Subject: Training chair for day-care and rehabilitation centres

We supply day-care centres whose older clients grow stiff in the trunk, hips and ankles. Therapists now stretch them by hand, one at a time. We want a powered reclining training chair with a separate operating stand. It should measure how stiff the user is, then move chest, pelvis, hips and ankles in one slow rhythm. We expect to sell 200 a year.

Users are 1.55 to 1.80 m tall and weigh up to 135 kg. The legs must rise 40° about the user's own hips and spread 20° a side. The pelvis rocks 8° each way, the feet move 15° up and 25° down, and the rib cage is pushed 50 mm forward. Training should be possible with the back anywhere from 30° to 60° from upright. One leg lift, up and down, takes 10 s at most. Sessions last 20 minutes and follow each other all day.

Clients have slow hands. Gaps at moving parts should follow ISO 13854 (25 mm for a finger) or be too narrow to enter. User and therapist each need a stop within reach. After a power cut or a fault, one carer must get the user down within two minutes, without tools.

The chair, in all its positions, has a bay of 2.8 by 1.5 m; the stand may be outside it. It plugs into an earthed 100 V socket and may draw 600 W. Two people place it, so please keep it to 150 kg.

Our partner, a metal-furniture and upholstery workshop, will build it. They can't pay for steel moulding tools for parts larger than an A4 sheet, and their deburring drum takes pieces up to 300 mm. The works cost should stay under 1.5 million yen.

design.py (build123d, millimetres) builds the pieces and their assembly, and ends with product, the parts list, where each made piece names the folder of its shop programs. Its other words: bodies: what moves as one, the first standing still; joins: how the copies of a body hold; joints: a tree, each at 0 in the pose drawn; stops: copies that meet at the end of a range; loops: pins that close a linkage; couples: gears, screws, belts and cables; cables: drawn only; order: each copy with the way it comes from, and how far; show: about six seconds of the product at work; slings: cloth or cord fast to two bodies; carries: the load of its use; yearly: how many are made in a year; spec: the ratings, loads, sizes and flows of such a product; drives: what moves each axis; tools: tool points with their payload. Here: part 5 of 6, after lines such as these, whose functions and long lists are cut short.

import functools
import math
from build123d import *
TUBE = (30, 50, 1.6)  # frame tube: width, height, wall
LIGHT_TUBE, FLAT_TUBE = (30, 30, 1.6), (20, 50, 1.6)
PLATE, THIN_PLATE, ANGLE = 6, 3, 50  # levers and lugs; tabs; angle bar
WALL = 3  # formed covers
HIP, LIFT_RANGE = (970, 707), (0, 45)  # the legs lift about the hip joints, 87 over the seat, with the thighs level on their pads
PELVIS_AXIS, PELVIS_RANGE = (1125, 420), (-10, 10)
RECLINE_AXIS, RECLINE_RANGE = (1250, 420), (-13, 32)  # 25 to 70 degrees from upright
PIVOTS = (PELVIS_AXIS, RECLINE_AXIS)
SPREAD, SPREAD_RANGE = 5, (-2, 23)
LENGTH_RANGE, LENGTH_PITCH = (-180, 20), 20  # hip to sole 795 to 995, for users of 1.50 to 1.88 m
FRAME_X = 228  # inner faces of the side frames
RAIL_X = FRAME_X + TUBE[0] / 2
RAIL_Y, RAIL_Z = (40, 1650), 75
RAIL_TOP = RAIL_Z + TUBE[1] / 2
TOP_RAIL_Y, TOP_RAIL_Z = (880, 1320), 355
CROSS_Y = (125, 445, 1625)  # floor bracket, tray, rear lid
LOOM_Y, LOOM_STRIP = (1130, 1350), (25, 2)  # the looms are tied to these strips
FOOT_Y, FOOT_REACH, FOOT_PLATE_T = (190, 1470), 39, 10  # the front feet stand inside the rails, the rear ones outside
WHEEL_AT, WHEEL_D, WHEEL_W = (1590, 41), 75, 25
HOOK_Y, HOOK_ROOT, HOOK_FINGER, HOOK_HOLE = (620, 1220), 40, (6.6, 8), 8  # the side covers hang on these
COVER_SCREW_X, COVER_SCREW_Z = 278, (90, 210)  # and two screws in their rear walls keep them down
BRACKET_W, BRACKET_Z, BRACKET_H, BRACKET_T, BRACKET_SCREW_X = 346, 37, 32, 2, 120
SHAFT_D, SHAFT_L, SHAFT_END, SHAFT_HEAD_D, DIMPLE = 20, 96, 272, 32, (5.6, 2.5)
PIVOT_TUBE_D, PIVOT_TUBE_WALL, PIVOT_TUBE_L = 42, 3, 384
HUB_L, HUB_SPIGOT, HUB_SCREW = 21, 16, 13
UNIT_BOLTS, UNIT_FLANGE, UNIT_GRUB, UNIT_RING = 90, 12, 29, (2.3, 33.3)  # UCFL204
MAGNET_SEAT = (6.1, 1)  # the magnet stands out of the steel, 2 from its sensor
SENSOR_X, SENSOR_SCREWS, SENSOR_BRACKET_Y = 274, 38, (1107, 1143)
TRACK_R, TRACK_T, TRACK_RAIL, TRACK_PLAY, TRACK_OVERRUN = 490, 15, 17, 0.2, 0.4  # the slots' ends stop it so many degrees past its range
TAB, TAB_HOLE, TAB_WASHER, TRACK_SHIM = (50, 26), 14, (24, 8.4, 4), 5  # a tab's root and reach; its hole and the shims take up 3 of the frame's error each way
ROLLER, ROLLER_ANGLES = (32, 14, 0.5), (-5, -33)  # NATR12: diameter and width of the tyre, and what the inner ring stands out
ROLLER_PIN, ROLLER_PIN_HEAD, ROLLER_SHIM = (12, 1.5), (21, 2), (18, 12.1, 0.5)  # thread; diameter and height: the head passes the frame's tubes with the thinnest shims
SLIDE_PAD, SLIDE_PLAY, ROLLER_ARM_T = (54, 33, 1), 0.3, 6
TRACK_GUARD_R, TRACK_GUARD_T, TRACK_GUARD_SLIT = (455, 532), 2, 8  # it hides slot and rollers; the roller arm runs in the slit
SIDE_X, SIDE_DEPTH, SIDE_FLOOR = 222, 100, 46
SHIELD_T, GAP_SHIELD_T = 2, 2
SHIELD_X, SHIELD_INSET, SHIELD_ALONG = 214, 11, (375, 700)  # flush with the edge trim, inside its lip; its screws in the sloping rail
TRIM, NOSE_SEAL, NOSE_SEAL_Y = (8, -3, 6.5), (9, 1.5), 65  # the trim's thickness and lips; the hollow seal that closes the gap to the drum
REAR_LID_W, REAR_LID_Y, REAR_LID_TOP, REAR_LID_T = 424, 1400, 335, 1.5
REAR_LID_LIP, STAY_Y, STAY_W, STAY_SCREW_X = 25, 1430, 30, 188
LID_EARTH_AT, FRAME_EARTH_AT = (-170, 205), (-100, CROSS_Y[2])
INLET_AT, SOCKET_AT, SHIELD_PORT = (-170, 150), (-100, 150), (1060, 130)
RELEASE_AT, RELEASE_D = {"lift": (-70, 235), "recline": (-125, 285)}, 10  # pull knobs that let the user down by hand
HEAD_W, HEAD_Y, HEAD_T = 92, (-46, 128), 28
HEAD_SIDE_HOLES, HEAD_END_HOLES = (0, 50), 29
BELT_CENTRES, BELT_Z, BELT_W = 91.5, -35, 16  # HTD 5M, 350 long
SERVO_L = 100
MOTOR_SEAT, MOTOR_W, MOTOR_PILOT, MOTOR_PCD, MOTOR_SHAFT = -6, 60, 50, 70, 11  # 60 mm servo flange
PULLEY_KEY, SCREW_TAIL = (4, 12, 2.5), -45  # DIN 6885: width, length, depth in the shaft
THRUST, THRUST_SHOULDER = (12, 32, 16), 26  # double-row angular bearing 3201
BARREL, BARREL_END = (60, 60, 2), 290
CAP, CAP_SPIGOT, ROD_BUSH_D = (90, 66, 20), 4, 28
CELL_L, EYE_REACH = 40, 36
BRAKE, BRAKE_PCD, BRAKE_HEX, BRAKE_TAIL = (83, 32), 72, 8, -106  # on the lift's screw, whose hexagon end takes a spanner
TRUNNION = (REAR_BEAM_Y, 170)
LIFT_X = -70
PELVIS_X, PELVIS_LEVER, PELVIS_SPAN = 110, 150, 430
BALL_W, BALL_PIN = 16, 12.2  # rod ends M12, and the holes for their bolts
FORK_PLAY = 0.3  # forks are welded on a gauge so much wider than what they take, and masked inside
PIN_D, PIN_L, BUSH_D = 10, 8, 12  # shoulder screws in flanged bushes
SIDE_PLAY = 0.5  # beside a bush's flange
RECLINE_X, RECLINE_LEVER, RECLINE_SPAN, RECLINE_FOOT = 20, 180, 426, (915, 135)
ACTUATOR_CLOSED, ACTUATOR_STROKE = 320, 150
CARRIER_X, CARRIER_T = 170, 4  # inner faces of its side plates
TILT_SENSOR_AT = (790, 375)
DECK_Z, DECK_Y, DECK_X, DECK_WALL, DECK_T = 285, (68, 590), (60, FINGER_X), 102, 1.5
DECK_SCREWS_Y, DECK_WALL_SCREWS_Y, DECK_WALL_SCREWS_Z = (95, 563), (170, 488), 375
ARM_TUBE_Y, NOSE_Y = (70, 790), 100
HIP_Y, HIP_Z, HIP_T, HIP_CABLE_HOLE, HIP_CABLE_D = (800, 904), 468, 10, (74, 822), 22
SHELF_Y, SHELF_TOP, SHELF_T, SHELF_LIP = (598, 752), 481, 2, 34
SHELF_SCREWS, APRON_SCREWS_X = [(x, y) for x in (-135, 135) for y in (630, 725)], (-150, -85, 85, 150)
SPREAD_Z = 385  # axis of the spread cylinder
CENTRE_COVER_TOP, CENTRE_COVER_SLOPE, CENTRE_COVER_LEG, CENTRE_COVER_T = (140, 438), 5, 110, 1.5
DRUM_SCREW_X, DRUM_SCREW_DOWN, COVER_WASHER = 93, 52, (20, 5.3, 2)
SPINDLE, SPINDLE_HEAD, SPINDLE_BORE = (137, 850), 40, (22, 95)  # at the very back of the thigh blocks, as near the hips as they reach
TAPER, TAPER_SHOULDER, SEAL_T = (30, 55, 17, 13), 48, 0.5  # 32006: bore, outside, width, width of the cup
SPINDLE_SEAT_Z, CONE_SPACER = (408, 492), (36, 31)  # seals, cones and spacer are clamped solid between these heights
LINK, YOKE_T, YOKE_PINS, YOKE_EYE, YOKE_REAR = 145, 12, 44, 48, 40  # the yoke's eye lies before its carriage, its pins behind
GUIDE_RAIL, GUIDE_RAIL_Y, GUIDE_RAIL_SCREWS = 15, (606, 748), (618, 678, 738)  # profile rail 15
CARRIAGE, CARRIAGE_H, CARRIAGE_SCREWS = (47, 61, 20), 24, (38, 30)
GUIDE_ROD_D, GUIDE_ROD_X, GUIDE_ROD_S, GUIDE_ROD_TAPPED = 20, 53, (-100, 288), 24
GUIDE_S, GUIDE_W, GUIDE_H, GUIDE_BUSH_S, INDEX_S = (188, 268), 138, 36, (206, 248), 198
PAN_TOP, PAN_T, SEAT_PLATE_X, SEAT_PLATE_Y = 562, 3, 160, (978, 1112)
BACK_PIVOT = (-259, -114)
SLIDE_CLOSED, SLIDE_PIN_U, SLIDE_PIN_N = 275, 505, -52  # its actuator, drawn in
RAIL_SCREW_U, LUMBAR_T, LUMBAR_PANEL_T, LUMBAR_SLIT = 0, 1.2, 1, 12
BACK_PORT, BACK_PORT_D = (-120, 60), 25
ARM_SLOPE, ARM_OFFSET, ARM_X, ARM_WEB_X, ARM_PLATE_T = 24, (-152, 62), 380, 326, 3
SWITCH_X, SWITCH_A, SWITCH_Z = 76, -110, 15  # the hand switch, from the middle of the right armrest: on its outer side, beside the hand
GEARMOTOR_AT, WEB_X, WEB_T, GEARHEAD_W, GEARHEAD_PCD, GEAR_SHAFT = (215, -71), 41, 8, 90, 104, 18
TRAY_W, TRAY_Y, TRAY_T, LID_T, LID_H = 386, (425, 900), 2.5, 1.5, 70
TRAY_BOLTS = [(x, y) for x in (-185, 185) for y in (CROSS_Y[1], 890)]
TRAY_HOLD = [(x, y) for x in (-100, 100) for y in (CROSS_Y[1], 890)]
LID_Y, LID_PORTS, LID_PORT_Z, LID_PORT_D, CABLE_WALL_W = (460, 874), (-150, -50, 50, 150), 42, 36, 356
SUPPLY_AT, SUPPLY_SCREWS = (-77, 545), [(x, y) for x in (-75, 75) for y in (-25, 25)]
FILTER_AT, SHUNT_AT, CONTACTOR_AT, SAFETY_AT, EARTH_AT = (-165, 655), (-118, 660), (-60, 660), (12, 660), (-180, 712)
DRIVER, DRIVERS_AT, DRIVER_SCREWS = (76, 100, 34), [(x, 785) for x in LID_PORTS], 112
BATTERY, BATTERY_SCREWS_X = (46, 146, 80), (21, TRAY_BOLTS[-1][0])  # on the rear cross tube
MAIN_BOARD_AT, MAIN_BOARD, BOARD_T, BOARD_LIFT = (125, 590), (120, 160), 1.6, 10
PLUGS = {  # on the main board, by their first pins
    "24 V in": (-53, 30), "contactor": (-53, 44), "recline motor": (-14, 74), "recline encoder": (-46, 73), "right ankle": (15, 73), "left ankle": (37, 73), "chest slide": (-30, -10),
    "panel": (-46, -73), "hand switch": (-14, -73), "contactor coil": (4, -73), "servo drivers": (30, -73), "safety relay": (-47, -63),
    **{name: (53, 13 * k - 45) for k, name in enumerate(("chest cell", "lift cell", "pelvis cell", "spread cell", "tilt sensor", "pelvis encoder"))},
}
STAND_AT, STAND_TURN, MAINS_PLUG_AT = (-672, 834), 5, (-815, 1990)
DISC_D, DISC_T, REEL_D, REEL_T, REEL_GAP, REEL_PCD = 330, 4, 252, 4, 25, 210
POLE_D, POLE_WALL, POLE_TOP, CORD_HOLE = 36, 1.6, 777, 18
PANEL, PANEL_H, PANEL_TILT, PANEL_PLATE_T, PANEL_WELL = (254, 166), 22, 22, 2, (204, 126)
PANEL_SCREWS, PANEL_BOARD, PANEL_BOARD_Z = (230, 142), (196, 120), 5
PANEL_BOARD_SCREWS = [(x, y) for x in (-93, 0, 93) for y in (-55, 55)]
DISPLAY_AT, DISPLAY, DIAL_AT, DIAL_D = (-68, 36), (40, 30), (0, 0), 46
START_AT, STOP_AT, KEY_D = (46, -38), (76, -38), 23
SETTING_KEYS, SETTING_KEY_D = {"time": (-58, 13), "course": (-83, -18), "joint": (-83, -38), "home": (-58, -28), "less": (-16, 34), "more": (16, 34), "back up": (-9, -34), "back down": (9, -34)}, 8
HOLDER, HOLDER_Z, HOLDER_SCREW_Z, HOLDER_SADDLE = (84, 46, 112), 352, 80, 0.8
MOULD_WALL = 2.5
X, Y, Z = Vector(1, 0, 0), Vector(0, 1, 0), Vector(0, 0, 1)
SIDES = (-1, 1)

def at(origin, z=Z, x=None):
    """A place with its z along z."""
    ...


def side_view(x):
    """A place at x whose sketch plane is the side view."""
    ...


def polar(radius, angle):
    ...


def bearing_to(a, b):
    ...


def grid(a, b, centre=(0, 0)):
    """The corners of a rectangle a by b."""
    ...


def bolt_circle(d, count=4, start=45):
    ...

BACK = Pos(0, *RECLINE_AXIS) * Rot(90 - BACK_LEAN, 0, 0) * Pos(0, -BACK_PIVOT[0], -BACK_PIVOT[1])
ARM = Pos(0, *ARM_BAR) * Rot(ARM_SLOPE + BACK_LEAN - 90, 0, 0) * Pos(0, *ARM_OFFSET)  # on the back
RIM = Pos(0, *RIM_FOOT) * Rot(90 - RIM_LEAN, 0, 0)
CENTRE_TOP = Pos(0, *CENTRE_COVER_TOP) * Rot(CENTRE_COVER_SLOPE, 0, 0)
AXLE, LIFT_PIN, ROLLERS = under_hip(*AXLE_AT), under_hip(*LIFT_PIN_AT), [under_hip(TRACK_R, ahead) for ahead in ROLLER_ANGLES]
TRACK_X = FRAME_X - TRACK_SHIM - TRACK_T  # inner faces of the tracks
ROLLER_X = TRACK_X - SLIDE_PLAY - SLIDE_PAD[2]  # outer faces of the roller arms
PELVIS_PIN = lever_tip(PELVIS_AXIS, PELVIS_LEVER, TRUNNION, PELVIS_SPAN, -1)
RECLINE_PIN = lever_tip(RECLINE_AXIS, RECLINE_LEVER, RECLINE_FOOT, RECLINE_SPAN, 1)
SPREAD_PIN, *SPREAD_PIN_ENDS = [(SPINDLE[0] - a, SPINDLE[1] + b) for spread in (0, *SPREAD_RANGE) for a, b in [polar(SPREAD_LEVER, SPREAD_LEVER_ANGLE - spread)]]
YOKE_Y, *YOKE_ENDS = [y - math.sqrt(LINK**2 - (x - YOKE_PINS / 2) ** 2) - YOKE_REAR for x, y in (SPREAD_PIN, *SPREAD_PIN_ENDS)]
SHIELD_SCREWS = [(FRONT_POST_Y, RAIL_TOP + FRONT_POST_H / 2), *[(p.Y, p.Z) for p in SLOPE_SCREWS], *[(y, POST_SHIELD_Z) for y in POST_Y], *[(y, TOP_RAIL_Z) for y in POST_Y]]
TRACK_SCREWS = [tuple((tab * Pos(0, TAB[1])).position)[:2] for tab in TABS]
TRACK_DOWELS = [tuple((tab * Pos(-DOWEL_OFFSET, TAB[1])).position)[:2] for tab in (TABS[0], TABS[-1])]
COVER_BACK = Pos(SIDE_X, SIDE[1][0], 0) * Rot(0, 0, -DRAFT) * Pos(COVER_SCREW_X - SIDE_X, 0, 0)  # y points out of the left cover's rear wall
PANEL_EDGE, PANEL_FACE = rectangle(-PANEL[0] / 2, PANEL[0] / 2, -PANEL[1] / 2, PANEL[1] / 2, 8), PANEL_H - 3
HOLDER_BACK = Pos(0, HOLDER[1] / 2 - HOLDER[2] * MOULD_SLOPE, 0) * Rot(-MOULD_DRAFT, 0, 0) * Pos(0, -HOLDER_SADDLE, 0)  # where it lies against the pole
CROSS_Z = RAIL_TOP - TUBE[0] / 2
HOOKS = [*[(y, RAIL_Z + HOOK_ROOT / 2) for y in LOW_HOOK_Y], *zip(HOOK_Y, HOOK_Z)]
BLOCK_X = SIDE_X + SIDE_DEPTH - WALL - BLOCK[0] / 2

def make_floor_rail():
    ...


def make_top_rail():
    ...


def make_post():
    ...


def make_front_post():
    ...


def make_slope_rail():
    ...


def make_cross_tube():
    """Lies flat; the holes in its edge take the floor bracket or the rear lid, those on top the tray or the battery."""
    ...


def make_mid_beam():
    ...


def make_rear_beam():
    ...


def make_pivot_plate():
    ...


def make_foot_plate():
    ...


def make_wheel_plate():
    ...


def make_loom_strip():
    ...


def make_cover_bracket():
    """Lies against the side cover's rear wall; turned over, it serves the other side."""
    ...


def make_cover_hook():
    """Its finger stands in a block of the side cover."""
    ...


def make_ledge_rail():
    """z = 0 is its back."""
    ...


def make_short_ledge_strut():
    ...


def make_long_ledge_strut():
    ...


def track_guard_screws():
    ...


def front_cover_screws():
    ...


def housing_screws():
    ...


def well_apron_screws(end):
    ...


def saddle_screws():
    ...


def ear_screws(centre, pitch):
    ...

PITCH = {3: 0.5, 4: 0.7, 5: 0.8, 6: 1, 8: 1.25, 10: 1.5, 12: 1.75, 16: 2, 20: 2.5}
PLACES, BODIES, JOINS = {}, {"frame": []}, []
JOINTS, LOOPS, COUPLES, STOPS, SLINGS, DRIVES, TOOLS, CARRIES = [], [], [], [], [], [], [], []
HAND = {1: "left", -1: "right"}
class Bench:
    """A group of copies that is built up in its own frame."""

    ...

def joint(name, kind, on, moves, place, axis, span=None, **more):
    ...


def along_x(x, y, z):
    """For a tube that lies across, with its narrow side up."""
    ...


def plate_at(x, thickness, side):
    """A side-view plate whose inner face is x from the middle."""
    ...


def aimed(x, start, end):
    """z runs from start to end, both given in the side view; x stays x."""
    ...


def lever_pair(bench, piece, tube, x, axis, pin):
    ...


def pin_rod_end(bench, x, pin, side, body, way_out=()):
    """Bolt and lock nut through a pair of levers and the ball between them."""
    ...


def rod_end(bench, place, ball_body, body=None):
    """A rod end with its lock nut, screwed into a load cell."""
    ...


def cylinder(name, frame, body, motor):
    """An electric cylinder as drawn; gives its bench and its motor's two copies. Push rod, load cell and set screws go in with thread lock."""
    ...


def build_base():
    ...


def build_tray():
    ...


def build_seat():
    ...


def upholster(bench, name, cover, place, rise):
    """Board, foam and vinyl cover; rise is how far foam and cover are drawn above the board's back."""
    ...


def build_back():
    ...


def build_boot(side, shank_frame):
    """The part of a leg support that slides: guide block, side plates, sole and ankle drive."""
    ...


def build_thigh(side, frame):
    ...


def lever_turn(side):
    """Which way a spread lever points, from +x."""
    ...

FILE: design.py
def build_carrier():
    carrier = Bench("carrier", "carrier")
    tube = carrier.put("Carrier axle", at((-ROLLER_X, *AXLE), X))
    lever_pair(carrier, "Lift lever", tube, LIFT_X, AXLE, LIFT_PIN)
    plates = [carrier.put("Carrier side", plate_at(CARRIER_X, CARRIER_T, side), X * side, weld=[tube]) for side in SIDES]
    roller_arms = [carrier.put("Roller arm", plate_at(ROLLER_X - ROLLER_ARM_T, ROLLER_ARM_T, side), X * side, weld=[tube]) for side in SIDES]
    half = LIGHT_TUBE[0] / 2
    arms = [carrier.put("Carrier tube", at((side * (CARRIER_X - half), ARM_TUBE_Y[0], DECK_Z - half), Y, Z), X * -side, weld=[plate]) for side, plate in zip(SIDES, plates)]
    hip = carrier.put("Hip plate", Pos(0, 0, HIP_Z), Z, weld=plates)
    shelf = carrier.put("Cushion shelf", Pos(0, 0, SHELF_TOP), Z, weld=plates)
    bed = SHELF_TOP - SHELF_T - TUBE[1]
    carrier.put("Rail bed", at((0, GUIDE_RAIL_Y[0], bed + TUBE[1] / 2), Y, X), -Z, weld=[shelf])
    nose = carrier.put("Nose tube", along_x(-CARRIER_X, NOSE_Y, DECK_Z - 3 * half), -Z, weld=arms)
    bracket = carrier.put("Nose bracket", Location(), -Z, weld=[nose])
    for side in SIDES:
        carrier.put("Nose lug", plate_at((HEAD_W + FORK_PLAY) / 2, PLATE, side) * Pos(NOSE_Y, SPREAD_Z), Z, weld=[nose])

    saddle = NOSE_Y + BARREL_END + CAP[2] + THIN_PLATE
    carrier.put("Cylinder saddle", at((0, saddle, 0), -Y, X), Z, weld=arms)
    for side, arm in zip(SIDES, arms):
        carrier.put("Light tube plug", at((side * CARRIER_X, NOSE_Y, DECK_Z - 3 * half), X * side), X * side, 15, press=[nose])
        for y, way in zip(ARM_TUBE_Y, (-Y, Y)):
            carrier.put("Light tube plug", at((side * (CARRIER_X - half), y, DECK_Z - half), way), way, 15, press=[arm])
        carrier.put("Hip grommet", Pos(side * HIP_CABLE_HOLE[0], HIP_CABLE_HOLE[1], HIP_Z), Z, 15, snap=[hip])
    for side, arm in zip(SIDES, roller_arms):
        for spot in ROLLERS:
            carrier.put("Slide pad", at((side * ROLLER_X, *spot), X * side), X * side, 10, glue=[arm])
    sensor = at((CARRIER_X, *TILT_SENSOR_AT), -X, Y)
    carrier.put("Tilt sensor", sensor, -X, 20)
    carrier.fasten("Button screw M4x8", [sensor * Pos(x, y, 4) for x, y in ear_screws((0, 0), SENSOR_SCREWS)], 10)
    unit, motor = cylinder("spread", at((0, NOSE_Y, SPREAD_Z), Y, X), "carrier", "Servo motor 100 W")
    rod_end(unit, Pos(0, 0, YOKE_Y - YOKE_EYE - NOSE_Y) * Rot(0, 0, 90), "spread rod", "spread rod")
    carrier.take(unit, [Z * 15, Y * -300])
    carrier.fasten("Button screw M8x25", [at((side * ((HEAD_W + FORK_PLAY) / 2 + PLATE), NOSE_Y, SPREAD_Z - drop), X * side) for side in SIDES for drop in HEAD_SIDE_HOLES])
    carrier.fasten("Cap screw M5x12", [at((x, saddle, z), Y) for x, z in saddle_screws()], 14)
    carrier.fasten("Standoff M5x20", [Pos(side * HEAD_END_HOLES, NOSE_Y, SPREAD_Z - HEAD_Y[0]) for side in SIDES])
    carrier.step([carrier.lay("Profile rail", Pos(0, 0, bed)), carrier.lay("Rail carriage", Pos(0, YOKE_Y, bed), "spread rod")], Y, 300)
    carrier.fasten("Cap screw M5x10", [Pos(0, y, bed + TUBE[2]) for y in GUIDE_RAIL_SCREWS], 65)
    under, eye = bed - CARRIAGE_H - YOKE_T, at((0, YOKE_Y - YOKE_EYE, SPREAD_Z - BALL_W / 2), -Z)
    carrier.put("Yoke", Pos(0, YOKE_Y, under), Y, 250, "spread rod")
    carrier.fasten("Cap screw M5x20", [at((x, y, under), -Z) for x, y in grid(*CARRIAGE_SCREWS, (0, YOKE_Y))], 22, "spread rod")
    carrier.fasten("Washer M12", [eye], 10, "spread rod")
    carrier.fasten("Yoke pin", [eye * Pos(0, 0, 2.5)], 32, "spread rod")
    upholster(carrier, "Thigh cushion", "Thigh cushion cover", Pos(0, 0, SHELF_TOP), 0)
    carrier.fasten("Tapping screw 4.8x13", [at((x, y, SHELF_TOP - SHELF_T), -Z) for x, y in SHELF_SCREWS], 260)

    low, high = SPINDLE_SEAT_Z
    for side in SIDES:
        hand, centre = HAND[side], Pos(side * SPINDLE[0], SPINDLE[1], 0)
        body = f"{hand} thigh"
        pivot = Bench(f"{hand} spindle housing", "carrier", centre)
        pivot.put("Spindle housing", Pos(0, 0, HIP_Z + HIP_T))
        upper, lower = Pos(0, 0, high - SEAL_T - TAPER[2]), at((0, 0, low + SEAL_T + TAPER[2]), -Z)
        pivot.step([pivot.lay("Taper bearing cup", lower), pivot.lay("Taper bearing cone", lower, body)], -Z, 20)
        pivot.put("Bearing spacer", Pos(lower.position), Z, 70, body)
        pivot.step([pivot.lay("Taper bearing cup", upper), pivot.lay("Taper bearing cone", upper, body)], Z, 20)
        carrier.take(pivot, Z, 110)
        carrier.fasten("Cap screw M6x16", [centre * upper * Pos(x, y, TAPER[3]) for x, y in housing_screws()])
        carrier.put("Bearing seal", centre * upper * Pos(0, 0, TAPER[2]), Z, 10, body)
        thigh, rods, collars = build_thigh(side, centre * Rot(0, 0, side * SPREAD))
        boot, block, axis = build_boot(side, thigh.frame)
        thigh.take(boot, Y, 140)
        washers = {x: thigh.put("End washer", at((x * GUIDE_ROD_X, GUIDE_ROD_S[1], 0), Y), [Y * 5, Z * -22, X * x * 120]) for x in SIDES}
        thigh.fasten("Cap screw M8x20", [at((x * GUIDE_ROD_X, GUIDE_ROD_S[1] + 2, 0), Y) for x in SIDES], 21)
        knob = at((-side * (GUIDE_ROD_X + GUIDE_ROD_D / 2 + 21), INDEX_S, 0), X * -side)
        index = Bench(f"{hand} index", boot.body, thigh.frame * knob)
        plunger = [index.lay("Index plunger"), index.lay("Index pin", body=f"{hand} index pin")]
        index.step(plunger)
        index.put("Plunger nut", Pos(0, 0, -9), -Z, 25)
        thigh.take(index, X * -side, 25)
        carrier.take(thigh, Z, 150)

        carrier.put("Bearing seal", centre * lower * Pos(0, 0, TAPER[2]), -Z, 50, body)
        lever = centre * Pos(0, 0, under) * Rot(0, 0, lever_turn(side))
        carrier.put("Spread lever", lever, [Z * -45, X * -side * 30, Z * -200], body=body)
        carrier.put("Washer M16", centre * Pos(0, 0, under - 3), -Z, 30, body)
        carrier.fasten("Lock nut M16", [centre * at((0, 0, under - 3), -Z)], 26, body)
        ends = [(side * YOKE_PINS / 2, YOKE_Y + YOKE_REAR), (side * SPREAD_PIN[0], SPREAD_PIN[1])]
        link = Bench(f"{hand} link", f"{hand} link")
        bar = link.put("Spread link", Pos(*ends[0], under - 1 - PLATE) * Rot(0, 0, bearing_to(*ends)))
        for end in ends:
            link.put("Pivot bush", Pos(*end, under), Z, 10, press=[bar])
        carrier.take(link, -Z, 30)
        for end, owner in zip(ends, ("spread rod", body)):
            carrier.fasten("Shoulder screw 10x8", [at((*end, under - PIN_L), -Z)], 22, owner)

        joint(f"{hand} spread", "hinge", "carrier", body, (side * SPINDLE[0], SPINDLE[1], high), Z * side, SPREAD_RANGE)
        joint(link.body, "hinge", "spread rod", link.body, (*ends[0], under), Z)
        LOOPS.append({"between": [link.body, body], "at": [*ends[1], under], "axis": [0, 0, 1]})
        joint(f"{hand} index pin", "slide", boot.body, f"{hand} index pin", (thigh.frame * knob).position, thigh.way(X * -side), (0, 6))
        joint(f"{hand} leg length", "slide", body, boot.body, thigh.point(0, GUIDE_S[0], 0), axis, LENGTH_RANGE, after={f"{hand} index pin": 6}, holds_by=[plunger[1], rods[-side]])
        STOPS.extend({"joint": f"{hand} leg length", "at": end, "between": [block, stop[side]]} for end, stop in zip(LENGTH_RANGE, (collars, washers)))
    DRIVES.append({"joint": "left spread", "by": motor, "rated": 150, "peak": 300, "speed": 10, "brake": True})

    screws = carrier.rivet_nuts([shelf] * 4, [at((x, SHELF_Y[0] - GAP_SHIELD_T, SHELF_TOP - SHELF_LIP + 11), -Y) for x in APRON_SCREWS_X], GAP_SHIELD_T)
    carrier.put("Gap shield", at((0, SHELF_Y[0], 0), -Y, X), -Y, 5)
    carrier.fasten("Button screw M5x12", screws, 13)
    wall_screws = []
    for side, arm in zip(SIDES, arms):
        screws = carrier.rivet_nuts([arm] * 2, [Pos(side * (CARRIER_X - half), y, DECK_Z + DECK_T) for y in DECK_SCREWS_Y], DECK_T)
        deck = carrier.put("Deck", Pos(0, sum(DECK_Y) / 2, DECK_Z) * Rot(0, 0, 90 - 90 * side), [Z * 2, Y * -760])
        wall_screws += carrier.rivet_nuts([deck] * 2, [at((side * (DECK_X[0] + CENTRE_COVER_T), y, DECK_WALL_SCREWS_Z), X * side) for y in DECK_WALL_SCREWS_Y], CENTRE_COVER_T)
        carrier.fasten("Deck screw M5x12", screws, 13)
    carrier.put("Centre cover", CENTRE_TOP, [Y * -15, Z * 300])
    carrier.fasten("Button screw M5x12", wall_screws, 13)
    screws = carrier.rivet_nuts([bracket] * 2, front_cover_screws()[2:], WALL)
    carrier.put("Front cover", RIM, (RIM * Pos(Z)).position - RIM.position, 150)
    carrier.fasten("Cover washer", front_cover_screws()[:2], 10)
    carrier.fasten("Cover screw M5x12", [place * Pos(0, 0, COVER_WASHER[2]) for place in front_cover_screws()[:2]], 14)
    carrier.fasten("Button screw M5x12", screws, 13)
    joint("leg lift", "hinge", "frame", "carrier", (0, *HIP), -X, LIFT_RANGE)
    return carrier


def build_stand():
    stand = Bench("stand", "frame", Pos(*STAND_AT, 0) * Rot(0, 0, STAND_TURN))
    reel = stand.put("Reel disc", Pos(0, 0, DISC_T + REEL_GAP))
    pole = stand.put("Pole", Location(), Z, weld=[reel])
    top = Pos(0, 0, POLE_TOP) * Rot(PANEL_TILT, 0, 0)
    stand.put("Panel plate", top, Z, weld=[pole])
    stand.put("Cord grommet", at((0, 0, DISC_T + REEL_GAP + REEL_T), -Z), -Z, 12, snap=[reel])
    feet = bolt_circle(REEL_PCD, 3, 0)
    for x, y in feet:
        stand.put("Standoff M5x25", at((x, y, DISC_T + REEL_GAP), -Z), -Z, 10)
    stand.put("Stand disc", Location(), -Z, 10)
    stand.fasten("Countersunk screw M5x12", [at((x, y, 0), -Z) for x, y in feet], 18)
    stand.put("Switch holder", Pos(0, -POLE_D / 2, HOLDER_Z) * HOLDER_BACK.inverse(), -Y)
    stand.fasten("Tapping screw 4.2x9.5", [at((0, HOLDER_SADDLE - POLE_D / 2 - MOULD_WALL, HOLDER_Z + HOLDER_SCREW_Z), -Y)], 80)

    panel = Bench("panel", "frame", stand.frame * top * Pos(0, 0, PANEL_PLATE_T))
    case = panel.put("Panel case")
    panel.put("Panel film", Pos(0, 0, PANEL_FACE), Z, glue=[case])
    card = Bench("panel board", "frame", panel.frame * Pos(0, 0, PANEL_BOARD_Z))
    board = card.put("Panel board")
    for piece, spot in (("Display", DISPLAY_AT), ("Dial display", DIAL_AT), ("Start key", START_AT), ("Stop button", STOP_AT), *[("Setting key", spot) for spot in SETTING_KEYS.values()]):
        card.put(piece, Pos(*spot, BOARD_T), Z, solder=[board])
    panel.take(card, -Z, 30)
    panel.fasten("Tapping screw 2.9x9.5", [at((x, y, PANEL_BOARD_Z), -Z) for x, y in PANEL_BOARD_SCREWS], 12)
    stand.take(panel, (top * Pos(Z)).position - top.position, 20)
    stand.fasten("Tapping screw 2.9x9.5", [top * at((x, y, 0), -Z) for x, y in grid(*PANEL_SCREWS)], 12)
    return stand


def unit_ring(axis, side):
    """The inner ring of a flange bearing, with its set screw turned away from the other pivot."""
    return at((side * (FRAME_X + PLATE), *axis), X * side, Z * (side if axis == PELVIS_AXIS else -side))


def hang(chair, group, axis, body, way, travel):
    """Sets a frame between the pivot plates and pushes a stub shaft through each bearing and spacer into its hub, up to its head."""
    for side in SIDES:
        chair.put("Pivot spacer", at((side * (FRAME_X + PLATE + UNIT_RING[0]), *axis), X * -side), X * -side, 30, body)
    chair.take(group, way, travel)
    frame, (a, b) = (BACK, BACK_PIVOT) if body == "back" else (Location(), axis)
    for side in SIDES:
        shaft = chair.put("Pivot shaft", frame * at((side * SHAFT_END, a, b), X * side, -Z), X * side, SHAFT_L + 10, body)
        chair.fasten("Dog screw M8x12", [frame * at((side * (PIVOT_TUBE_L / 2 + HUB_SCREW), a, b - SHAFT_D / 2 + DIMPLE[1] - 11.99), -Z)], 16, body)
        chair.fasten("Set screw M6x6", [unit_ring(axis, side) * at((0, SHAFT_D / 2 + 5.99, UNIT_GRUB), Y)], 30, body)
    return shaft


def hang_track(chair, side):
    """A track with its guard, on shims; its screws are left slack."""
    track, out = Bench(f"{HAND[side]} track", "frame"), X * side
    rail = track.put("Track", plate_at(TRACK_X, TRACK_T, side))
    for spot in track_guard_screws():
        track.put("Guard spacer", at((side * TRACK_X, *spot), -out), -out, 10)
    track.put("Track guard", plate_at(TRACK_X - TRACK_GUARD_SLIT - TRACK_GUARD_T, TRACK_GUARD_T, side), -out, 10)
    track.fasten("Button screw M5x25", [at((side * (TRACK_X - TRACK_GUARD_SLIT - TRACK_GUARD_T), *spot), -out) for spot in track_guard_screws()])
    for spot in TRACK_SCREWS:
        chair.put("Track shims", at((side * FRAME_X, *spot), -out), -out, 20)
    chair.take(track, -out, 40)
    chair.fasten("Tab washer", [at((side * (FRAME_X + PLATE), *spot), out) for spot in TRACK_SCREWS], 10)
    chair.fasten("Cap screw M8x25", [at((side * (FRAME_X + PLATE + TAB_WASHER[2]), *spot), out) for spot in TRACK_SCREWS])
    return rail


def hang_carrier(chair, tracks, tabs):
    """The carrier is swung down behind the guards, and its rollers are pushed in through the slots.
    They line the slack tracks up: the rear screws are tightened with the legs down, the front ones with the legs up, and the dowels are then drilled."""
    chair.take(build_carrier(), Vector(0, -0.5, 0.866), 500, turn={"at": [0, *HIP], "axis": [-1, 0, 0], "angle": LIFT_RANGE[1]})
    for side in SIDES:
        for name, spot in zip(("front", "rear"), ROLLERS):
            body, seat = f"{HAND[side]} {name} roller", at((side * ROLLER_X, *spot), X * side)
            roller, ring = Bench(body, "carrier", seat), Pos(0, 0, ROLLER_SHIM[2])
            roller.put("Roller pin", ring * Pos(0, 0, ROLLER[1] + 2 * ROLLER[2]))
            roller.step([roller.lay("Roller inner ring", ring), roller.lay("Roller", ring, body)], -Z, 25)
            roller.put("Roller shim", Location(), -Z, 10)
            chair.take(roller, X * side, 90)  # with thread lock
            joint(body, "hinge", "carrier", body, seat.position, X)
        for spot, tab in zip(TRACK_DOWELS, (tabs[side][0], tabs[side][-1])):
            chair.put("Spring pin", at((side * (FRAME_X + PLATE), *spot), X * side), X * side, 26, press=[tab, tracks[side]])
    pin_rod_end(chair, LIFT_X, LIFT_PIN, 1, "carrier", [X * 64, Z * 120])
    apron = chair.lay("Well apron", body="carrier")
    chair.step([apron], in_place="threaded")
    for end, (z, screw, body) in enumerate(((HIP_Z, "Cap screw M5x10", "carrier"), (PAN_TOP - PAN_T, "Tapping screw 4.8x16", "seat"))):
        for x, y in well_apron_screws(end):
            way = -Z if end else [Z * -110, X * (50 - x)]
            chair.put("Strap washer", at((x, y, z - LUMBAR_T), -Z), way, 10, body)
            chair.put(screw, at((x, y, z - LUMBAR_T - 1.2), -Z), way, 18, body)
    SLINGS.append([apron, "carrier", "seat"])


def hang_cylinder(chair, name, x, pin, motor, lever_body, lugs):
    frame = aimed(x, TRUNNION, pin)
    unit, by = cylinder(name, frame, f"{name} cylinder", motor)
    rod_end(unit, Pos(0, 0, math.dist(TRUNNION, pin)), lever_body, f"{name} rod")
    for side in SIDES:
        chair.put("Pivot bush", at((x + side * (HEAD_W / 2 + SIDE_PLAY), *TRUNNION), X * -side), X * -side, 10, press=[lugs[x, side]])
    chair.take(unit, Z, 300)
    chair.fasten("Shoulder screw 10x15", [at((x + side * (HEAD_W / 2 + PIN_L), *TRUNNION), X * side) for side in SIDES], 31, unit.body)
    joint(unit.body, "hinge", "frame", unit.body, (x, *TRUNNION), X)
    LOOPS.append({"between": [f"{name} rod", lever_body], "at": [x, *pin], "axis": [1, 0, 0]})
    return by


def clevis(chair, pin, way, body):
    chair.put("Clevis pin", at((RECLINE_X + 14, *pin), X), way, body=body)
    chair.put("E-clip", at((RECLINE_X - 14.05, *pin), -X, Z), -Z, 12, body)


def build_chair():
    chair = Bench("chair", "frame")
    base, lugs, tubes, ties, stays, brackets, tabs = build_base()
    chair.take(base)
    for side in SIDES:
        hand, out = HAND[side], X * side
        for y, way in zip(FOOT_Y, SIDES):
            foot = Bench(f"{hand} foot at {y}", "frame", Pos(side * (RAIL_X + way * FOOT_REACH), y, 0))
            foot.put("Levelling foot")
            foot.put("Thin nut M12", Pos(0, 0, RAIL_Z - TUBE[1] / 2 - FOOT_PLATE_T - 6), Z, 50)
            chair.take(foot, -Z, 45)
        axle = side * (FRAME_X + TUBE[0] + FOOT_PLATE_T)
        chair.put("Transport wheel", at((axle + side / 2, *WHEEL_AT), out), out, 30, f"{hand} wheel")
        chair.fasten("Shoulder screw 12x26", [at((axle + side * (WHEEL_W + 1), *WHEEL_AT), out)], 45)
        joint(f"{hand} wheel", "hinge", "frame", f"{hand} wheel", (axle, *WHEEL_AT), X)
        for axis, body in zip(PIVOTS, ("seat", "back")):
            seat = at((side * (FRAME_X + PLATE), *axis), out)
            chair.step([chair.lay("Bearing unit", seat), chair.lay("Bearing unit inner ring", unit_ring(axis, side), body)], [out * 24.5, Z * -16, out * 60])
            chair.fasten("Cap screw M10x30", [seat * Pos(way * UNIT_BOLTS / 2, 0, UNIT_FLANGE) for way in SIDES], 32)
            chair.fasten("Lock nut M10", [seat * at((way * UNIT_BOLTS / 2, 0, -PLATE), -Z) for way in SIDES], 14)
        screws = chair.rivet_nuts(tubes[side], [at((side * SHIELD_X, y, z), -out) for y, z in SHIELD_SCREWS], FRAME_X - SHIELD_X)
        chair.fasten("Shield spacer", [at((side * FRAME_X, y, z), -out) for y, z in SHIELD_SCREWS], 14)
        chair.put("Inner shield", plate_at(SHIELD_X, SHIELD_T, side), -out, 20)
        chair.fasten("Button screw M5x25", screws)
    tracks = {side: hang_track(chair, side) for side in SIDES}
    screws = chair.rivet_nuts(ties[:1] * 3, [at((x, CROSS_Y[0] - TUBE[1] / 2 - BRACKET_T, CROSS_Z), -Y) for x in (-BRACKET_SCREW_X, 0, BRACKET_SCREW_X)], BRACKET_T)
    chair.put("Floor bracket", Pos(0, 0, BRACKET_Z), -Y)
    chair.fasten("Button screw M5x12", screws, 13)
    front, rear, lid_screws = (chair.rivet_nuts(hosts, [Pos(x, y, RAIL_TOP + grip) for x, y in spots], grip) for hosts, spots, grip in (
        (ties[1:2] * 2, TRAY_HOLD[::2], TRAY_T), (ties[3:] * 2, TRAY_HOLD[1::2], TRAY_T + LID_T), (ties[1::2] * 2, TRAY_BOLTS, TRAY_T + LID_T)))
    chair.take(build_tray(), Z, 400)
    sheet = chair.put("Cable wall", Pos(0, 0, RAIL_TOP + TRAY_T), Z, 400)
    chair.fasten("Button screw M5x12", front + rear, 13)
    for x in LID_PORTS:
        chair.put("Grommet", at((x, LID_Y[1] - LID_T / 2, RAIL_TOP + TRAY_T + LID_PORT_Z), Y), Y, 10, snap=[sheet])

    aim = aimed(RECLINE_X, RECLINE_FOOT, RECLINE_PIN) * Rot(0, 0, 180)
    actuator = [chair.lay("Recline actuator", aim, "recline actuator"), chair.lay("Recline actuator rod", aim * Pos(0, 0, RECLINE_SPAN), "recline rod")]
    chair.step(actuator, Z, 100)
    clevis(chair, RECLINE_FOOT, [X * 50, Z * 400], "recline actuator")
    lift = hang_cylinder(chair, "lift", LIFT_X, LIFT_PIN, "Servo motor 200 W", "carrier", lugs)
    pelvis = hang_cylinder(chair, "pelvis", PELVIS_X, PELVIS_PIN, "Servo motor 100 W", "seat", lugs)
    shaft = hang(chair, build_seat(), PELVIS_AXIS, "seat", Z, 300)
    pin_rod_end(chair, PELVIS_X, PELVIS_PIN, 1, "seat")
    hang(chair, build_back(), RECLINE_AXIS, "back", Vector(0, 0.5, 0.866), 300)
    clevis(chair, RECLINE_PIN, [X * 37, Vector(0, 500, 350)], "recline rod")

    joint("pelvic tilt", "hinge", "frame", "seat", (0, *PELVIS_AXIS), -X, PELVIS_RANGE)
    joint("recline actuator", "hinge", "frame", "recline actuator", (RECLINE_X, *RECLINE_FOOT), X)
    out = RECLINE_SPAN - ACTUATOR_CLOSED
    joint("recline stroke", "slide", "recline actuator", "recline rod", (RECLINE_X, *RECLINE_PIN), (aim * Pos(Z)).position - aim.position, (-out, ACTUATOR_STROKE - out))
    LOOPS.append({"between": ["recline rod", "back"], "at": [RECLINE_X, *RECLINE_PIN], "axis": [1, 0, 0]})
    DRIVES.append({"joint": "recline", "by": actuator, "rated": 950, "peak": 950, "speed": 1.6, "brake": True})  # its screw locks itself
    # A cylinder gives 2,630 N with the 200 W motor and 1,315 N with the 100 W one, and its driver limits the peak; the brakes hold 6,100 N.
    # In a power cut the battery runs the chair home. After a fault the two knobs on the rear lid free the lift's brake and the recline actuator:
    # a driver without torque shorts its motor, so that the legs sink in about a minute, and stop when the knob is let go.
    # The recline actuator's release has its own lowering brake, so that the back sinks slowly too.
    DRIVES.append({"joint": "pelvic tilt", "by": pelvis, "rated": 190, "peak": 400, "speed": 8, "brake": True})
    DRIVES.append({"joint": "leg lift", "by": lift, "rated": 780, "peak": 1100, "speed": 10, "brake": True})

    chair.put("Sensor magnet", at((SHAFT_END - MAGNET_SEAT[1], *PELVIS_AXIS), X), X, 10, "seat", glue=[shaft])
    screws = chair.rivet_nuts(tubes[1][-2:], [at((FRAME_X + TUBE[0] + BRACKET_T, y, TOP_RAIL_Z), X) for y in SENSOR_BRACKET_Y], BRACKET_T)
    chair.put("Sensor bracket", Location(), X, 20)
    chair.fasten("Button screw M5x12", screws, 13)
    sensor = at((SENSOR_X + BRACKET_T, *PELVIS_AXIS), X, Z)
    chair.put("Pivot sensor", sensor, X, 20)
    chair.fasten("Tapping screw 4.2x9.5", [sensor * Pos(x, y, 4) for x, y in ear_screws((0, 0), SENSOR_SCREWS)], 11)
    chair.put("Electrics lid", Pos(0, 0, RAIL_TOP + TRAY_T), Z, 400)  # every lead is plugged in on the tray by now
    chair.fasten("Button screw M5x12", lid_screws, 13)
    hang_carrier(chair, tracks, tabs)

    rear, wall = Bench("rear lid", "frame"), RAIL_Y[1] + REAR_LID_T
    rear.put("Rear lid")
    inlet = rear.put("Mains inlet", at((INLET_AT[0], wall, INLET_AT[1]), Y, -X), Y, 30)
    rear.fasten("Button screw M3x10", [at((INLET_AT[0] + way * 20, wall + 3, INLET_AT[1]), Y) for way in SIDES], 11)
    rear.fasten("Lock nut M3", [at((INLET_AT[0] + way * 20, RAIL_Y[1], INLET_AT[1]), -Y) for way in SIDES], 8)
    stud = at((LID_EARTH_AT[0], RAIL_Y[1], LID_EARTH_AT[1]), -Y)
    rear.fasten("Button screw M4x8", [at((LID_EARTH_AT[0], wall, LID_EARTH_AT[1]), Y)], 10)
    rear.fasten("Earth terminal", [stud], 8)
    rear.fasten("Nut M4", [stud * Pos(0, 0, 1)], 8)
    rear.put("Panel socket", at((SOCKET_AT[0], wall, SOCKET_AT[1]), Y), Y, 20)
    rear.fasten("Socket nut", [at((SOCKET_AT[0], RAIL_Y[1], SOCKET_AT[1]), -Y)], 14)
    for x, z in RELEASE_AT.values():
        rear.step([rear.lay(piece, at((x, wall, z), Y)) for piece in ("Release bush", "Release knob")], Y, 25)
        rear.fasten("Release nut", [at((x, RAIL_Y[1], z), -Y)], 20)
    screws = chair.rivet_nuts(ties[2:3] * 2, [Pos(x, CROSS_Y[2], RAIL_TOP + 2) for x in BATTERY_SCREWS_X], 2)
    chair.put("Battery pack", at((sum(BATTERY_SCREWS_X) / 2, CROSS_Y[2], RAIL_TOP), Z, Y), Z)
    chair.fasten("Button screw M5x12", screws, 13)
    screws = chair.rivet_nuts(ties[2:3] * 3, [at((x, wall, CROSS_Z), Y) for x in (-BRACKET_SCREW_X, 0, BRACKET_SCREW_X)], REAR_LID_T)
    screws += chair.rivet_nuts(stays, [Pos(side * STAY_SCREW_X, STAY_Y, REAR_LID_TOP + REAR_LID_T / 2) for side in SIDES], REAR_LID_T)
    earth = chair.rivet_nuts(ties[2:3], [Pos(*FRAME_EARTH_AT, RAIL_TOP + 1)], 1)
    chair.put("Frame earth terminal", Pos(*FRAME_EARTH_AT, RAIL_TOP), Z)
    chair.fasten("Button screw M5x12", earth, 13)
    chair.take(rear, [Z * 30, Y * 300])
    chair.fasten("Button screw M5x12", screws, 13)
    for side in SIDES:
        name, place = HAND[side].title(), side_view(side * SIDE_X)
        cover = Bench(f"{HAND[side]} cover", "frame")
        shell = cover.put(f"{name} side cover", place)
        for y, z in HOOKS:
            cover.put("Cover block", Pos(side * BLOCK_X, y, z) * Rot(0, 0, 90 - 90 * side), X * -side, glue=[shell])
        (x, y, _), (a, b, _) = COVER_BACK.position, COVER_BACK.y_axis.direction
        screws = chair.rivet_nuts([brackets[side]] * 2, [at((side * x, y, z), (side * a, b, 0), Z) for z in COVER_SCREW_Z], WALL)
        chair.take(cover, [Z * (HOOK_FINGER[1] + 0.5), X * side * 110])
        trim = chair.lay(f"{name} edge trim", place)
        chair.step([trim], in_place="threaded")  # pressed along the rim before the cover is hung
        JOINS.append([trim, shell, "clamp"])
        seal = chair.lay("Nose seal", plate_at(SIDE_X - TRIM[0] - NOSE_SEAL[0], NOSE_SEAL[0], side))
        chair.step([seal], in_place="threaded")
        JOINS.append([seal, trim, "glue"])
        chair.fasten("Button screw M5x12", screws, 13)
    chair.take(build_stand(), -X, 100)
    chair.put("Panel plug", at((SOCKET_AT[0], wall, SOCKET_AT[1]), Y), Y, 20)
    chair.put("Mains connector", at((INLET_AT[0], wall + 3, INLET_AT[1] - 13), Y), Y, 20, press=[inlet])  # held by its spring contacts
    chair.put("Mains plug", Pos(*MAINS_PLUG_AT, 0), Z)  # on the floor at the end of its cord
    return chair


CHAIR = build_chair()

# ---------------------------------------------------------------- cables
def leg(body, corners, place=Location(), radius=26):
    """A stretch that is tied to one body: straight runs between corners, which are rounded. Between two legs the cable hangs free."""
    points = [(place * Pos(*corner)).position for corner in corners]
    runs = [b - a for a, b in zip(points, points[1:])]
    marks = [(points[0], runs[0])]
    for k, (corner, a, b) in enumerate(zip(points[1:], runs, runs[1:])):
        room = min(a.length * (0.48 if k else 0.95), b.length * (0.48 if k + 2 < len(runs) else 0.95))
        reach = min(room, radius * max(0.5, math.tan(math.radians(a.get_angle(b) / 2))))
        marks += [(corner - a.normalized() * reach, a), (corner + b.normalized() * reach, b)]
    return [[body, [round(v, 1) for v in p], [round(v, 3) for v in way.normalized()]] for p, way in marks + [(points[-1], runs[-1])]]


def cable(d, *legs, finish="black rubber"):
    return {"d": d, "finish": finish, "through": [mark for stretch in legs for mark in stretch]}

def port(k, slot):
    """The way through one of the cable wall's grommets; slot 0 lies lowest."""
    x, z = polar(8.5, 72 * slot - 90)
    return [(LID_PORTS[k] + x, y, TRAY_TOP + LID_PORT_Z + z) for y in (LID_Y[1] - (110 if slot else 12), LID_Y[1] + 24)]


def plug(name, height):
    """From a plug of the main board straight up."""
    return [(MAIN_BOARD_AT[0] + PLUGS[name][0], MAIN_BOARD_AT[1] + PLUGS[name][1], z) for z in (TRAY_TOP + BOARD_LIFT + BOARD_T, height)]


def from_board(name, k, slot):
    height = port(k, slot)[0][2]
    return plug(name, height) + [(45, 698 + 4 * slot, height), (LID_PORTS[k] + 40, 712, height)] * (k < 2) + port(k, slot)


def from_driver(k):
    return [(DRIVERS_AT[k][0], DRIVERS_AT[k][1] + DRIVER[1] / 2, TRAY_TOP + 30)] + port(k, 0)


def from_supply(y, height):
    return [(SUPPLY_AT[0] - 104, SUPPLY_AT[1] + y, z) for z in (TRAY_TOP + 21, height)]


def motor_lead(body, place, side):
    return leg(body, [(side * 72, -40, SERVO_L - 36), (side * 72, 35, SERVO_L - 36), (side * 13, 35, SERVO_L - 36)], place)


def cell_lead(body, place, side):
    return leg(body, [(side * x, 0, CELL_L / 2) for x in (33, 19)], place)


def to_carrier(start, x, corners):
    """The loom lies in a loop that rolls over as the legs rise, and is tied under the carrier's axle."""
    floor = leg("frame", start + [(x, 950, LOOM_Z + 12), (x, 970, LOOM_Z + 12)])
    return floor, leg("carrier", [(x, 1155, 290), (x, 1140, 345), (x, 1020, 268), (x, 940, 268), *corners], radius=32)


def to_back(start, x, spot, corners):
    """Up behind the back, and in through its grommet at spot from the middle."""
    rise, (a, u) = leg("frame", start + [(x, 1310, LOOM_Z), (x, 1310, 170)]), (BACK_PORT[0] + spot[0], BACK_PORT[1] + spot[1])
    return rise, leg("back", [(x, -290, -158), (x, -225, -150), (x, -90, -150), (a, -10, -186), (a, u, -186), (a, u, -112), *corners], BACK, 30)


def ankle_cable(side, slot):
    hand, k, (x, y) = HAND[side], (side + 1) // 2, (side * HIP_CABLE_HOLE[0], HIP_CABLE_HOLE[1])
    shank = PLACES["Thigh plate"][k]
    way = to_carrier(from_board(f"{hand} ankle", 3, slot), 143 + 3 * side, [(112, 860, 300), (97, 790, 345), (97, 790, 432), (x, y, 432), (x, y, 530)])
    thigh = leg(f"{hand} thigh", [(33 * side, -235, -62), (33 * side, -190, -62), (33 * side, -90, -52), (33, -45, -54), (33, -10, -54)], shank)
    boot = leg(f"{hand} boot", [(58, 180, -60), (58, 335, -56), (30, 335, -54), (30, 310, -54)], shank, 13)  # this loop is loose, and pays out as the leg is set longer
    return cable(4, *way, thigh, boot, leg(f"{hand} ankle actuator", [(30, 0, 55), (30, 0, 32), (16, 0, 32)], PLACES["Ankle actuator"][k]), finish="grey rubber")


TRAY_TOP, LOOM_Z = RAIL_TOP + TRAY_T, RAIL_TOP + LOOM_STRIP[1] + 4
INLET, SOCKET = ((x, RAIL_Y[1], z) for x, z in (INLET_AT, SOCKET_AT))
LIFT_CELL, PELVIS_CELL, SPREAD_CELL = PLACES["Load cell"]
PELVIS_MOTOR = PLACES["Servo motor 100 W"][0]
PANEL_FLOOR = [(-534, 815, 8), (-495, 880, 9), (-490, 1000, 3), (-486, 1146, 3), (-515, 1355, 3), (-600, 1400, 3), (-680, 1345, 3), (-640, 1268, 4), (-530, 1325, 9), (-472, 1444, 3), (-486, 1700, 3), (-415, 1850, 3), (-250, 1950, 3), (-100, 1880, 3)]

# Rails
#   100 V AC, 6 A: wall plug, inlet with two-pole switch and T10A fuse, filter, supply; tray, rear lid and frame each have an earth stud.
#   24 V, 25 A from the supply: to the main board (fuse 2 A) for logic, load cells and safety relay, and to the contactor.
#   The controller caps the 24 V load at 510 W, or lower if the draw measured at the socket asks for it.
#   24 V behind the contactor: one pole feeds the four servo drivers (10 A each, 30 A peak), the other the board's motor rail (fuse 10 A).
#   24 V, 2 A behind the safety relay (fuse 3 A): the drivers' safe-torque-off inputs and the four brakes, apart from the drivers' rail.
#   A shunt regulator on the drivers' rail takes the 60 W that come back while the legs are lowered.
#   The back-up unit on the rear cross tube holds the 24 V for ten minutes of a power cut, in which the controller runs the chair home.
#   5 V, 0.5 A from the main board's converter: controller, encoders, potentiometers and panel.
# Drives and inputs; every lead has a keyed plug at each end, and is tied to the loom strips. On the board, plugs of unlike pin-out differ in series or pole count.
#   chest, leg lift, pelvic tilt, spread: servo drivers 1 to 4, each with one 8 mm cable for windings, brake and encoder; RS-485 from the board.
#   recline: two relays on the board, with a current sensor by which the controller stops and backs off; a 6 mm cable, and a 4 mm one for its Hall encoder.
#   chest slide: a bridge with a current sensor, as for the ankles; it follows the recline, and is set to the user's height from the panel. 5 mm cable.
#   ankles: a bridge each, limited to the actuator's 1.25 A, with a current sensor by which the controller backs off; 4 mm cable with the potentiometer's cores.
#   four load cells, the pelvis encoder and the carrier's tilt sensor: analogue inputs of the board, a 4 mm cable each.
#   stop: the panel's button and the hand switch each break both channels of the safety relay. It drops the contactor, the drivers' torque
#   and the brakes' supply, and stays off until the start key resets it through the contactor's mirror contact.
cables = [
    # mains
    cable(7, leg("frame", [(INLET[0], INLET[1] + 55, INLET[2] - 13), (INLET[0], 1790, INLET[2] - 13), (-190, 1850, 4), (-272, 1955, 4), (-523, 2085, 4), (-700, 2010, 4), (*MAINS_PLUG_AT, 10)], radius=300)),
    cable(6, leg("frame", [(FILTER_AT[0], FILTER_AT[1] + 17, TRAY_TOP + 29), (FILTER_AT[0], FILTER_AT[1] + 17, 152), *port(0, 3), (-190, 960, LOOM_Z), (-190, 1520, LOOM_Z), (INLET[0], 1585, 155), (INLET[0], INLET[1] - 22, 155)])),
    cable(3, leg("frame", [(EARTH_AT[0], EARTH_AT[1] + 4, TRAY_TOP + 1), (EARTH_AT[0], 724, 110), (EARTH_AT[0], 728, 146), *port(0, 4), (-198, 960, LOOM_Z), (-198, 1520, LOOM_Z), (INLET[0], 1585, 137), (INLET[0], INLET[1] - 22, 137)]), finish="green rubber"),
    cable(3, leg("frame", from_supply(55, 140) + [(-190, 630, 140), (-190, 690, 108), (EARTH_AT[0] - 2, EARTH_AT[1] - 4, TRAY_TOP + 1)], radius=12), finish="green rubber"),
    cable(3, leg("frame", [(INLET[0] + 8, INLET[1] - 22, 137), (INLET[0] + 8, 1605, 137), (INLET[0] + 14, 1605, 185), (LID_EARTH_AT[0] + 14, RAIL_Y[1] - 3, 190), (LID_EARTH_AT[0] + 4, RAIL_Y[1] - 1, LID_EARTH_AT[1] - 2)], radius=12), finish="green rubber"),
    cable(3, leg("frame", [(INLET[0] + 12, INLET[1] - 22, 132), (INLET[0] + 12, 1600, 125), (FRAME_EARTH_AT[0] - 30, FRAME_EARTH_AT[1], 106), (FRAME_EARTH_AT[0] - 5, FRAME_EARTH_AT[1], RAIL_TOP + 1)], radius=12), finish="green rubber"),
    cable(5, leg("frame", from_supply(40, 158) + [(FILTER_AT[0], FILTER_AT[1] - 17, 158), (FILTER_AT[0], FILTER_AT[1] - 17, TRAY_TOP + 29)])),
    # 24 V
    cable(7, leg("frame", from_supply(-10, 160) + [(-125, CONTACTOR_AT[1], 146), (CONTACTOR_AT[0] - 22.5, CONTACTOR_AT[1], 146)]), finish="red rubber"),
    cable(5, leg("frame", from_supply(-40, 158) + plug("24 V in", 158)[::-1]), finish="red rubber"),
    cable(7, leg("frame", from_supply(-25, 164) + [(-20, 610, 164), (20, 712, 152), *port(2, 4), (55, 930, 135), (55, 1000, LOOM_Z), (40, 1440, LOOM_Z + 2), (40, 1560, 130), (40, CROSS_Y[2] - BATTERY[0] / 2, 130)]), finish="red rubber"),
    *[cable(5, leg("frame", [(CONTACTOR_AT[0], CONTACTOR_AT[1] + 27, z), (CONTACTOR_AT[0], 711, z), (x - 25, 711, z), (x - 25, y - DRIVER[1] / 2, z)] if abs(x - 25 - CONTACTOR_AT[0]) > 40 else
                   [(CONTACTOR_AT[0] - 15, CONTACTOR_AT[1] + 27, z), (CONTACTOR_AT[0] - 15, y - DRIVER[1] / 2, z)]), finish="red rubber") for (x, y), z in zip(DRIVERS_AT, (114, 120, 126, 132))],
    *[cable(4, leg("frame", plug(name, 146) + [(10, CONTACTOR_AT[1] + dy, 146), (CONTACTOR_AT[0] + 22.5, CONTACTOR_AT[1] + dy, 146)])) for name, dy in (("contactor", 12), ("contactor coil", -12))],
    cable(5, leg("frame", [(x, SHUNT_AT[1], 120) for x in (CONTACTOR_AT[0] - 22.5, SHUNT_AT[0] + 18)]), finish="red rubber"),
    cable(6, leg("frame", plug("safety relay", 158) + [(SAFETY_AT[0], 560, 158), (SAFETY_AT[0], SAFETY_AT[1] - 20, 158), (SAFETY_AT[0], SAFETY_AT[1] - 20, TRAY_TOP + 30)])),
    # serial line, safe-torque-off and the brakes' supply, from driver to driver
    cable(4, leg("frame", plug("servo drivers", 160) + [(DRIVERS_AT[3][0] + 28, 750, 160), (DRIVERS_AT[3][0] + 28, 750, TRAY_TOP + DRIVER[2])])),
    *[cable(4, leg("frame", [(a + DRIVER[0] / 2, y, 125), (b - DRIVER[0] / 2, y, 125)])) for (a, y), (b, _) in zip(DRIVERS_AT, DRIVERS_AT[1:])],
    # back
    cable(8, *to_back(from_driver(0) + [(-160, 960, LOOM_Z)], -160, (3, 0), [(-140, 140, -125), (-140, 230, -125)]),  # then a loop that rolls as the carriage slides
          leg("chest carriage", [(-55, 350, -116), (-55, 300, -116), (140, 300, -116), (140, 300, GEARMOTOR_AT[1]), (140, GEARMOTOR_AT[0] + 39, GEARMOTOR_AT[1])], BACK)),
    cable(4, *to_back(from_board("chest cell", 0, 2) + [(-150, 960, LOOM_Z)], -150, (-5, -3), [(-150, 140, -110), (-150, 230, -110)]), leg("chest carriage", [(-75, 340, -100), (-75, 300, -100), (-75, 300, -12), (-55, 255, -12)], BACK),
          leg("chest link", [(-30, 0, -55), (-30, 0, 0), (-16, 0, 0)], PLACES["Chest load cell"][0], 12)),  # tied along the link, so that it goes through the shield's slot with it
    cable(5, *to_back(from_board("chest slide", 2, 2) + [(70, 960, LOOM_Z), (70, 1080, LOOM_Z + 8), (-142, 1080, LOOM_Z + 8)], -142, (-5, 3), [(-168, 140, -125), (-168, 680, -125), (-110, 745, SLIDE_PIN_N), (-46, 745, SLIDE_PIN_N)])),
    cable(4, leg("frame", from_board("hand switch", 0, 1) + [(-170, 990, SHIELD_PORT[1]), (-180, *SHIELD_PORT), (-275, *SHIELD_PORT), (-275, 1340, SHIELD_PORT[1]), (-285, 1410, 3), (-387, 1470, 3), (-387, 1490, 90)], radius=45),
          leg("right armrest", [(-SWITCH_X - 8, SWITCH_A + a, SWITCH_Z) for a in (260, 56)], BACK * ARM * Pos(-ARM_X, 0, 0))),  # it joins the armrest near its pivot, so that it follows when that swings up
    cable(6, leg("frame", from_board("recline motor", 1, 2) + [(-28, 950, 142)]), leg("recline actuator", [(46, 30, 150), (46, 46, 190), (0, 46, 190), (0, 46, 155)], PLACES["Recline actuator"][0])),
    cable(4, leg("frame", from_board("recline encoder", 1, 1)), leg("recline actuator", [(38, 40, 80), (38, 46, 120), (21, 46, 120)], PLACES["Recline actuator"][0], 16)),
    # lift and pelvis
    cable(8, leg("frame", from_driver(1) + [(-133, 1000, LOOM_Z), (-133, 1400, LOOM_Z), (-140, 1410, 160)]), motor_lead("lift cylinder", PLACES["Servo motor 200 W"][0], -1)),
    cable(4, leg("lift cylinder", [(13, 126, 58), (62, 126, 58), (62, 60, -74), (62, 0, -74), (BRAKE[0] / 2, 0, -74)], PLACES["Cylinder head"][0])),  # on to the screw's brake
    # Bowden cables from the release knobs
    cable(4, leg("frame", [(RELEASE_AT["lift"][0], RAIL_Y[1] - along, RELEASE_AT["lift"][1]) for along in (16, 24)]), leg("lift cylinder", [(0, 78, -88), (0, 78, -76)], PLACES["Cylinder head"][0])),
    cable(5, leg("frame", [(x, RAIL_Y[1] - 16, z) for x, z in [RELEASE_AT["recline"]]] + [(-135, 1590, RELEASE_AT["recline"][1]), (-150, 1440, 200), (-120, 1380, LOOM_Z + 8), (-20, 1320, LOOM_Z + 8), (-20, 1100, LOOM_Z + 8)], radius=50),
          leg("recline actuator", [(36, -10, 110), (36, 0, 40), (26, 0, 40)], PLACES["Recline actuator"][0], 16)),
    cable(4, *to_carrier(from_board("lift cell", 1, 4) + [(-100, 925, 125)], -124, [(-124, 935, 384), (-124, 960, 384)]), cell_lead("lift rod", LIFT_CELL, -1)),
    cable(8, leg("frame", from_driver(2) + [(90, 1000, LOOM_Z), (180, 1120, LOOM_Z), (180, 1430, LOOM_Z), (182, 1440, 165)]), motor_lead("pelvis cylinder", PELVIS_MOTOR, 1)),
    cable(4, leg("frame", from_board("pelvis cell", 2, 1) + [(62, 960, LOOM_Z), (62, 1140, LOOM_Z), (62, 1145, 150)]), cell_lead("pelvis rod", PELVIS_CELL, -1)),
    cable(4, leg("frame", from_board("pelvis encoder", 2, 3) + [(90, 960, 140), (110, *SHIELD_PORT), (SENSOR_X + 9, *SHIELD_PORT), (SENSOR_X + 9, PELVIS_AXIS[0], 300), (SENSOR_X + 9, PELVIS_AXIS[0], PELVIS_AXIS[1] - 13)])),
    # leg carrier
    cable(8, *to_carrier(from_driver(3), 164, [(130, 790, 244), (130, 300, 244), (130, 158, 258.5), (13, 158, 258.5)])),
    cable(4, *to_carrier(from_board("spread cell", 3, 1), 152, [(120, 790, 276), (60, 700, 276), (0, 505, 276), (0, 505, 300)]), cell_lead("spread rod", SPREAD_CELL * Rot(0, 0, 90), 1)),
    cable(4, *to_carrier(from_board("tilt sensor", 3, 4), 157, [(163, 880, 300), (163, 840, TILT_SENSOR_AT[1] - 25), (163, 825, TILT_SENSOR_AT[1]), (163, TILT_SENSOR_AT[0] + 13, TILT_SENSOR_AT[1])])),
    ankle_cable(1, 2),
    ankle_cable(-1, 3),
    # panel
    cable(5, leg("frame", from_board("panel", 1, 3) + [(-143, 985, LOOM_Z), (-143, 1545, LOOM_Z), (SOCKET[0], 1595, SOCKET[2]), (SOCKET[0], SOCKET[1] - 10, SOCKET[2])])),
    cable(6, leg("frame", [PLACES["Panel board"][0].position, (*STAND_AT, POLE_TOP - 40), (*STAND_AT, 8), (STAND_AT[0] + 39, STAND_AT[1] - 8, 8), *PANEL_FLOOR, (SOCKET[0], 1780, SOCKET[2]), (SOCKET[0], SOCKET[1] + 42, SOCKET[2])], radius=250)),
]

STEEL, STRONG, SHAFT = "mild steel S235", "structural steel S355", "steel C45"
ALUMINIUM, SHEET_ALUMINIUM, BEARING_STEEL = "aluminium 6061-T6", "aluminium 5052-H32", "bearing steel 100Cr6"
FRAME, IVORY, BLACK, SILVER, ZINC = "#4a4a4e paint", "#dcdad6 paint", "black paint", "#9a9aa3 paint", "zinc steel"
WHITE, VINYL, ORANGE, GREY = "#e9e8ec plastic", "#f1eef4 plastic", "#dfa160 plastic", "#9d9ea6 plastic"


def thread(male, d, start, end, pitch=None):
    return {"male": male, "d": d, "pitch": pitch or PITCH[d], "from": list(start), "to": list(end)}


def made(names, material, finish, **more):
    return {name: {"folder": name.lower().replace(" ", "_"), "material": material, "finish": finish, **more} for name in names}


def bought(name, material, finish, grams, *threads):
    return {"bought": name, "material": material, "finish": finish, "grams": grams, **({"threads": list(threads)} if threads else {})}


def copies(piece, shape):
    return [place * shape for place in PLACES[piece]]


def pose(seconds, recline=0, slide=0, chest=0, tilt=0, lift=0, spread=0, ankles=0):
    return {"move": {"recline": recline, "chest slide": slide, "chest": chest, "pelvic tilt": tilt, "leg lift": lift, "left spread": spread, "left ankle": ankles, "right ankle": ankles}, "seconds": seconds}


MOTOR_THREADS = [thread(False, 5, (x, y, 0), (x, y, 11)) for x, y in bolt_circle(MOTOR_PCD)]
TAIL_THREAD = thread(True, THRUST[0], (0, 0, SCREW_TAIL), (0, 0, BELT_Z + 2), 1)
LONG_SCREW = "ball screw and nut 16 x 4, thread 316 long, with a hexagon end, 9.5 kN"
SCREW_BRAKE = "spring-applied power-off brake 4 N m, 24 V 20 W, with hand release lever"
TRACK_ROLLER = "sealed yoke track roller NATR12-PP, needle roller bearing 12 x 32 x 15, 8.8 kN static"
ANKLE_ACTUATOR = "electric linear actuator 24 V 30 W, 320 N, 35 mm/s, stroke 135, self-locking, with potentiometer"
SLIDE_ACTUATOR = "electric linear actuator 24 V 30 W, 800 N, 14 mm/s, stroke 160, self-locking, with end switches and potentiometer"
RELEASE = "spring-return pull knob with Bowden cable, bush M10 x 1"
PROFILE_GUIDE = "profile rail guide 15 with flanged carriage, rail 142 long, tapped from below"

if __name__ == "__main__":
    assembly = Compound(children=[
        *copies("Floor rail", make_floor_rail()),  # Floor rail
        *copies("Top rail", make_top_rail()),  # Top rail
        *copies("Post", make_post()),  # Post
        *copies("Front post", make_front_post()),  # Front post
        *copies("Slope rail", make_slope_rail()),  # Slope rail
        *copies("Cross tube", make_cross_tube()),  # Cross tube
        *copies("Mid beam", make_mid_beam()),  # Mid beam
        *copies("Rear beam", make_rear_beam()),  # Rear beam
        *copies("Pivot plate", make_pivot_plate()),  # Pivot plate
        *copies("Foot plate", make_foot_plate()),  # Foot plate
        *copies("Wheel plate", make_wheel_plate()),  # Wheel plate
        *copies("Cover bracket", make_cover_bracket()),  # Cover bracket
        *copies("Loom strip", make_loom_strip()),  # Loom strip
        *copies("Cover hook", make_cover_hook()),  # Cover hook
        *copies("Ledge rail", make_ledge_rail()),  # Ledge rail
        *copies("Short ledge strut", make_short_ledge_strut()),  # Short ledge strut
        *copies("Long ledge strut", make_long_ledge_strut()),  # Long ledge strut
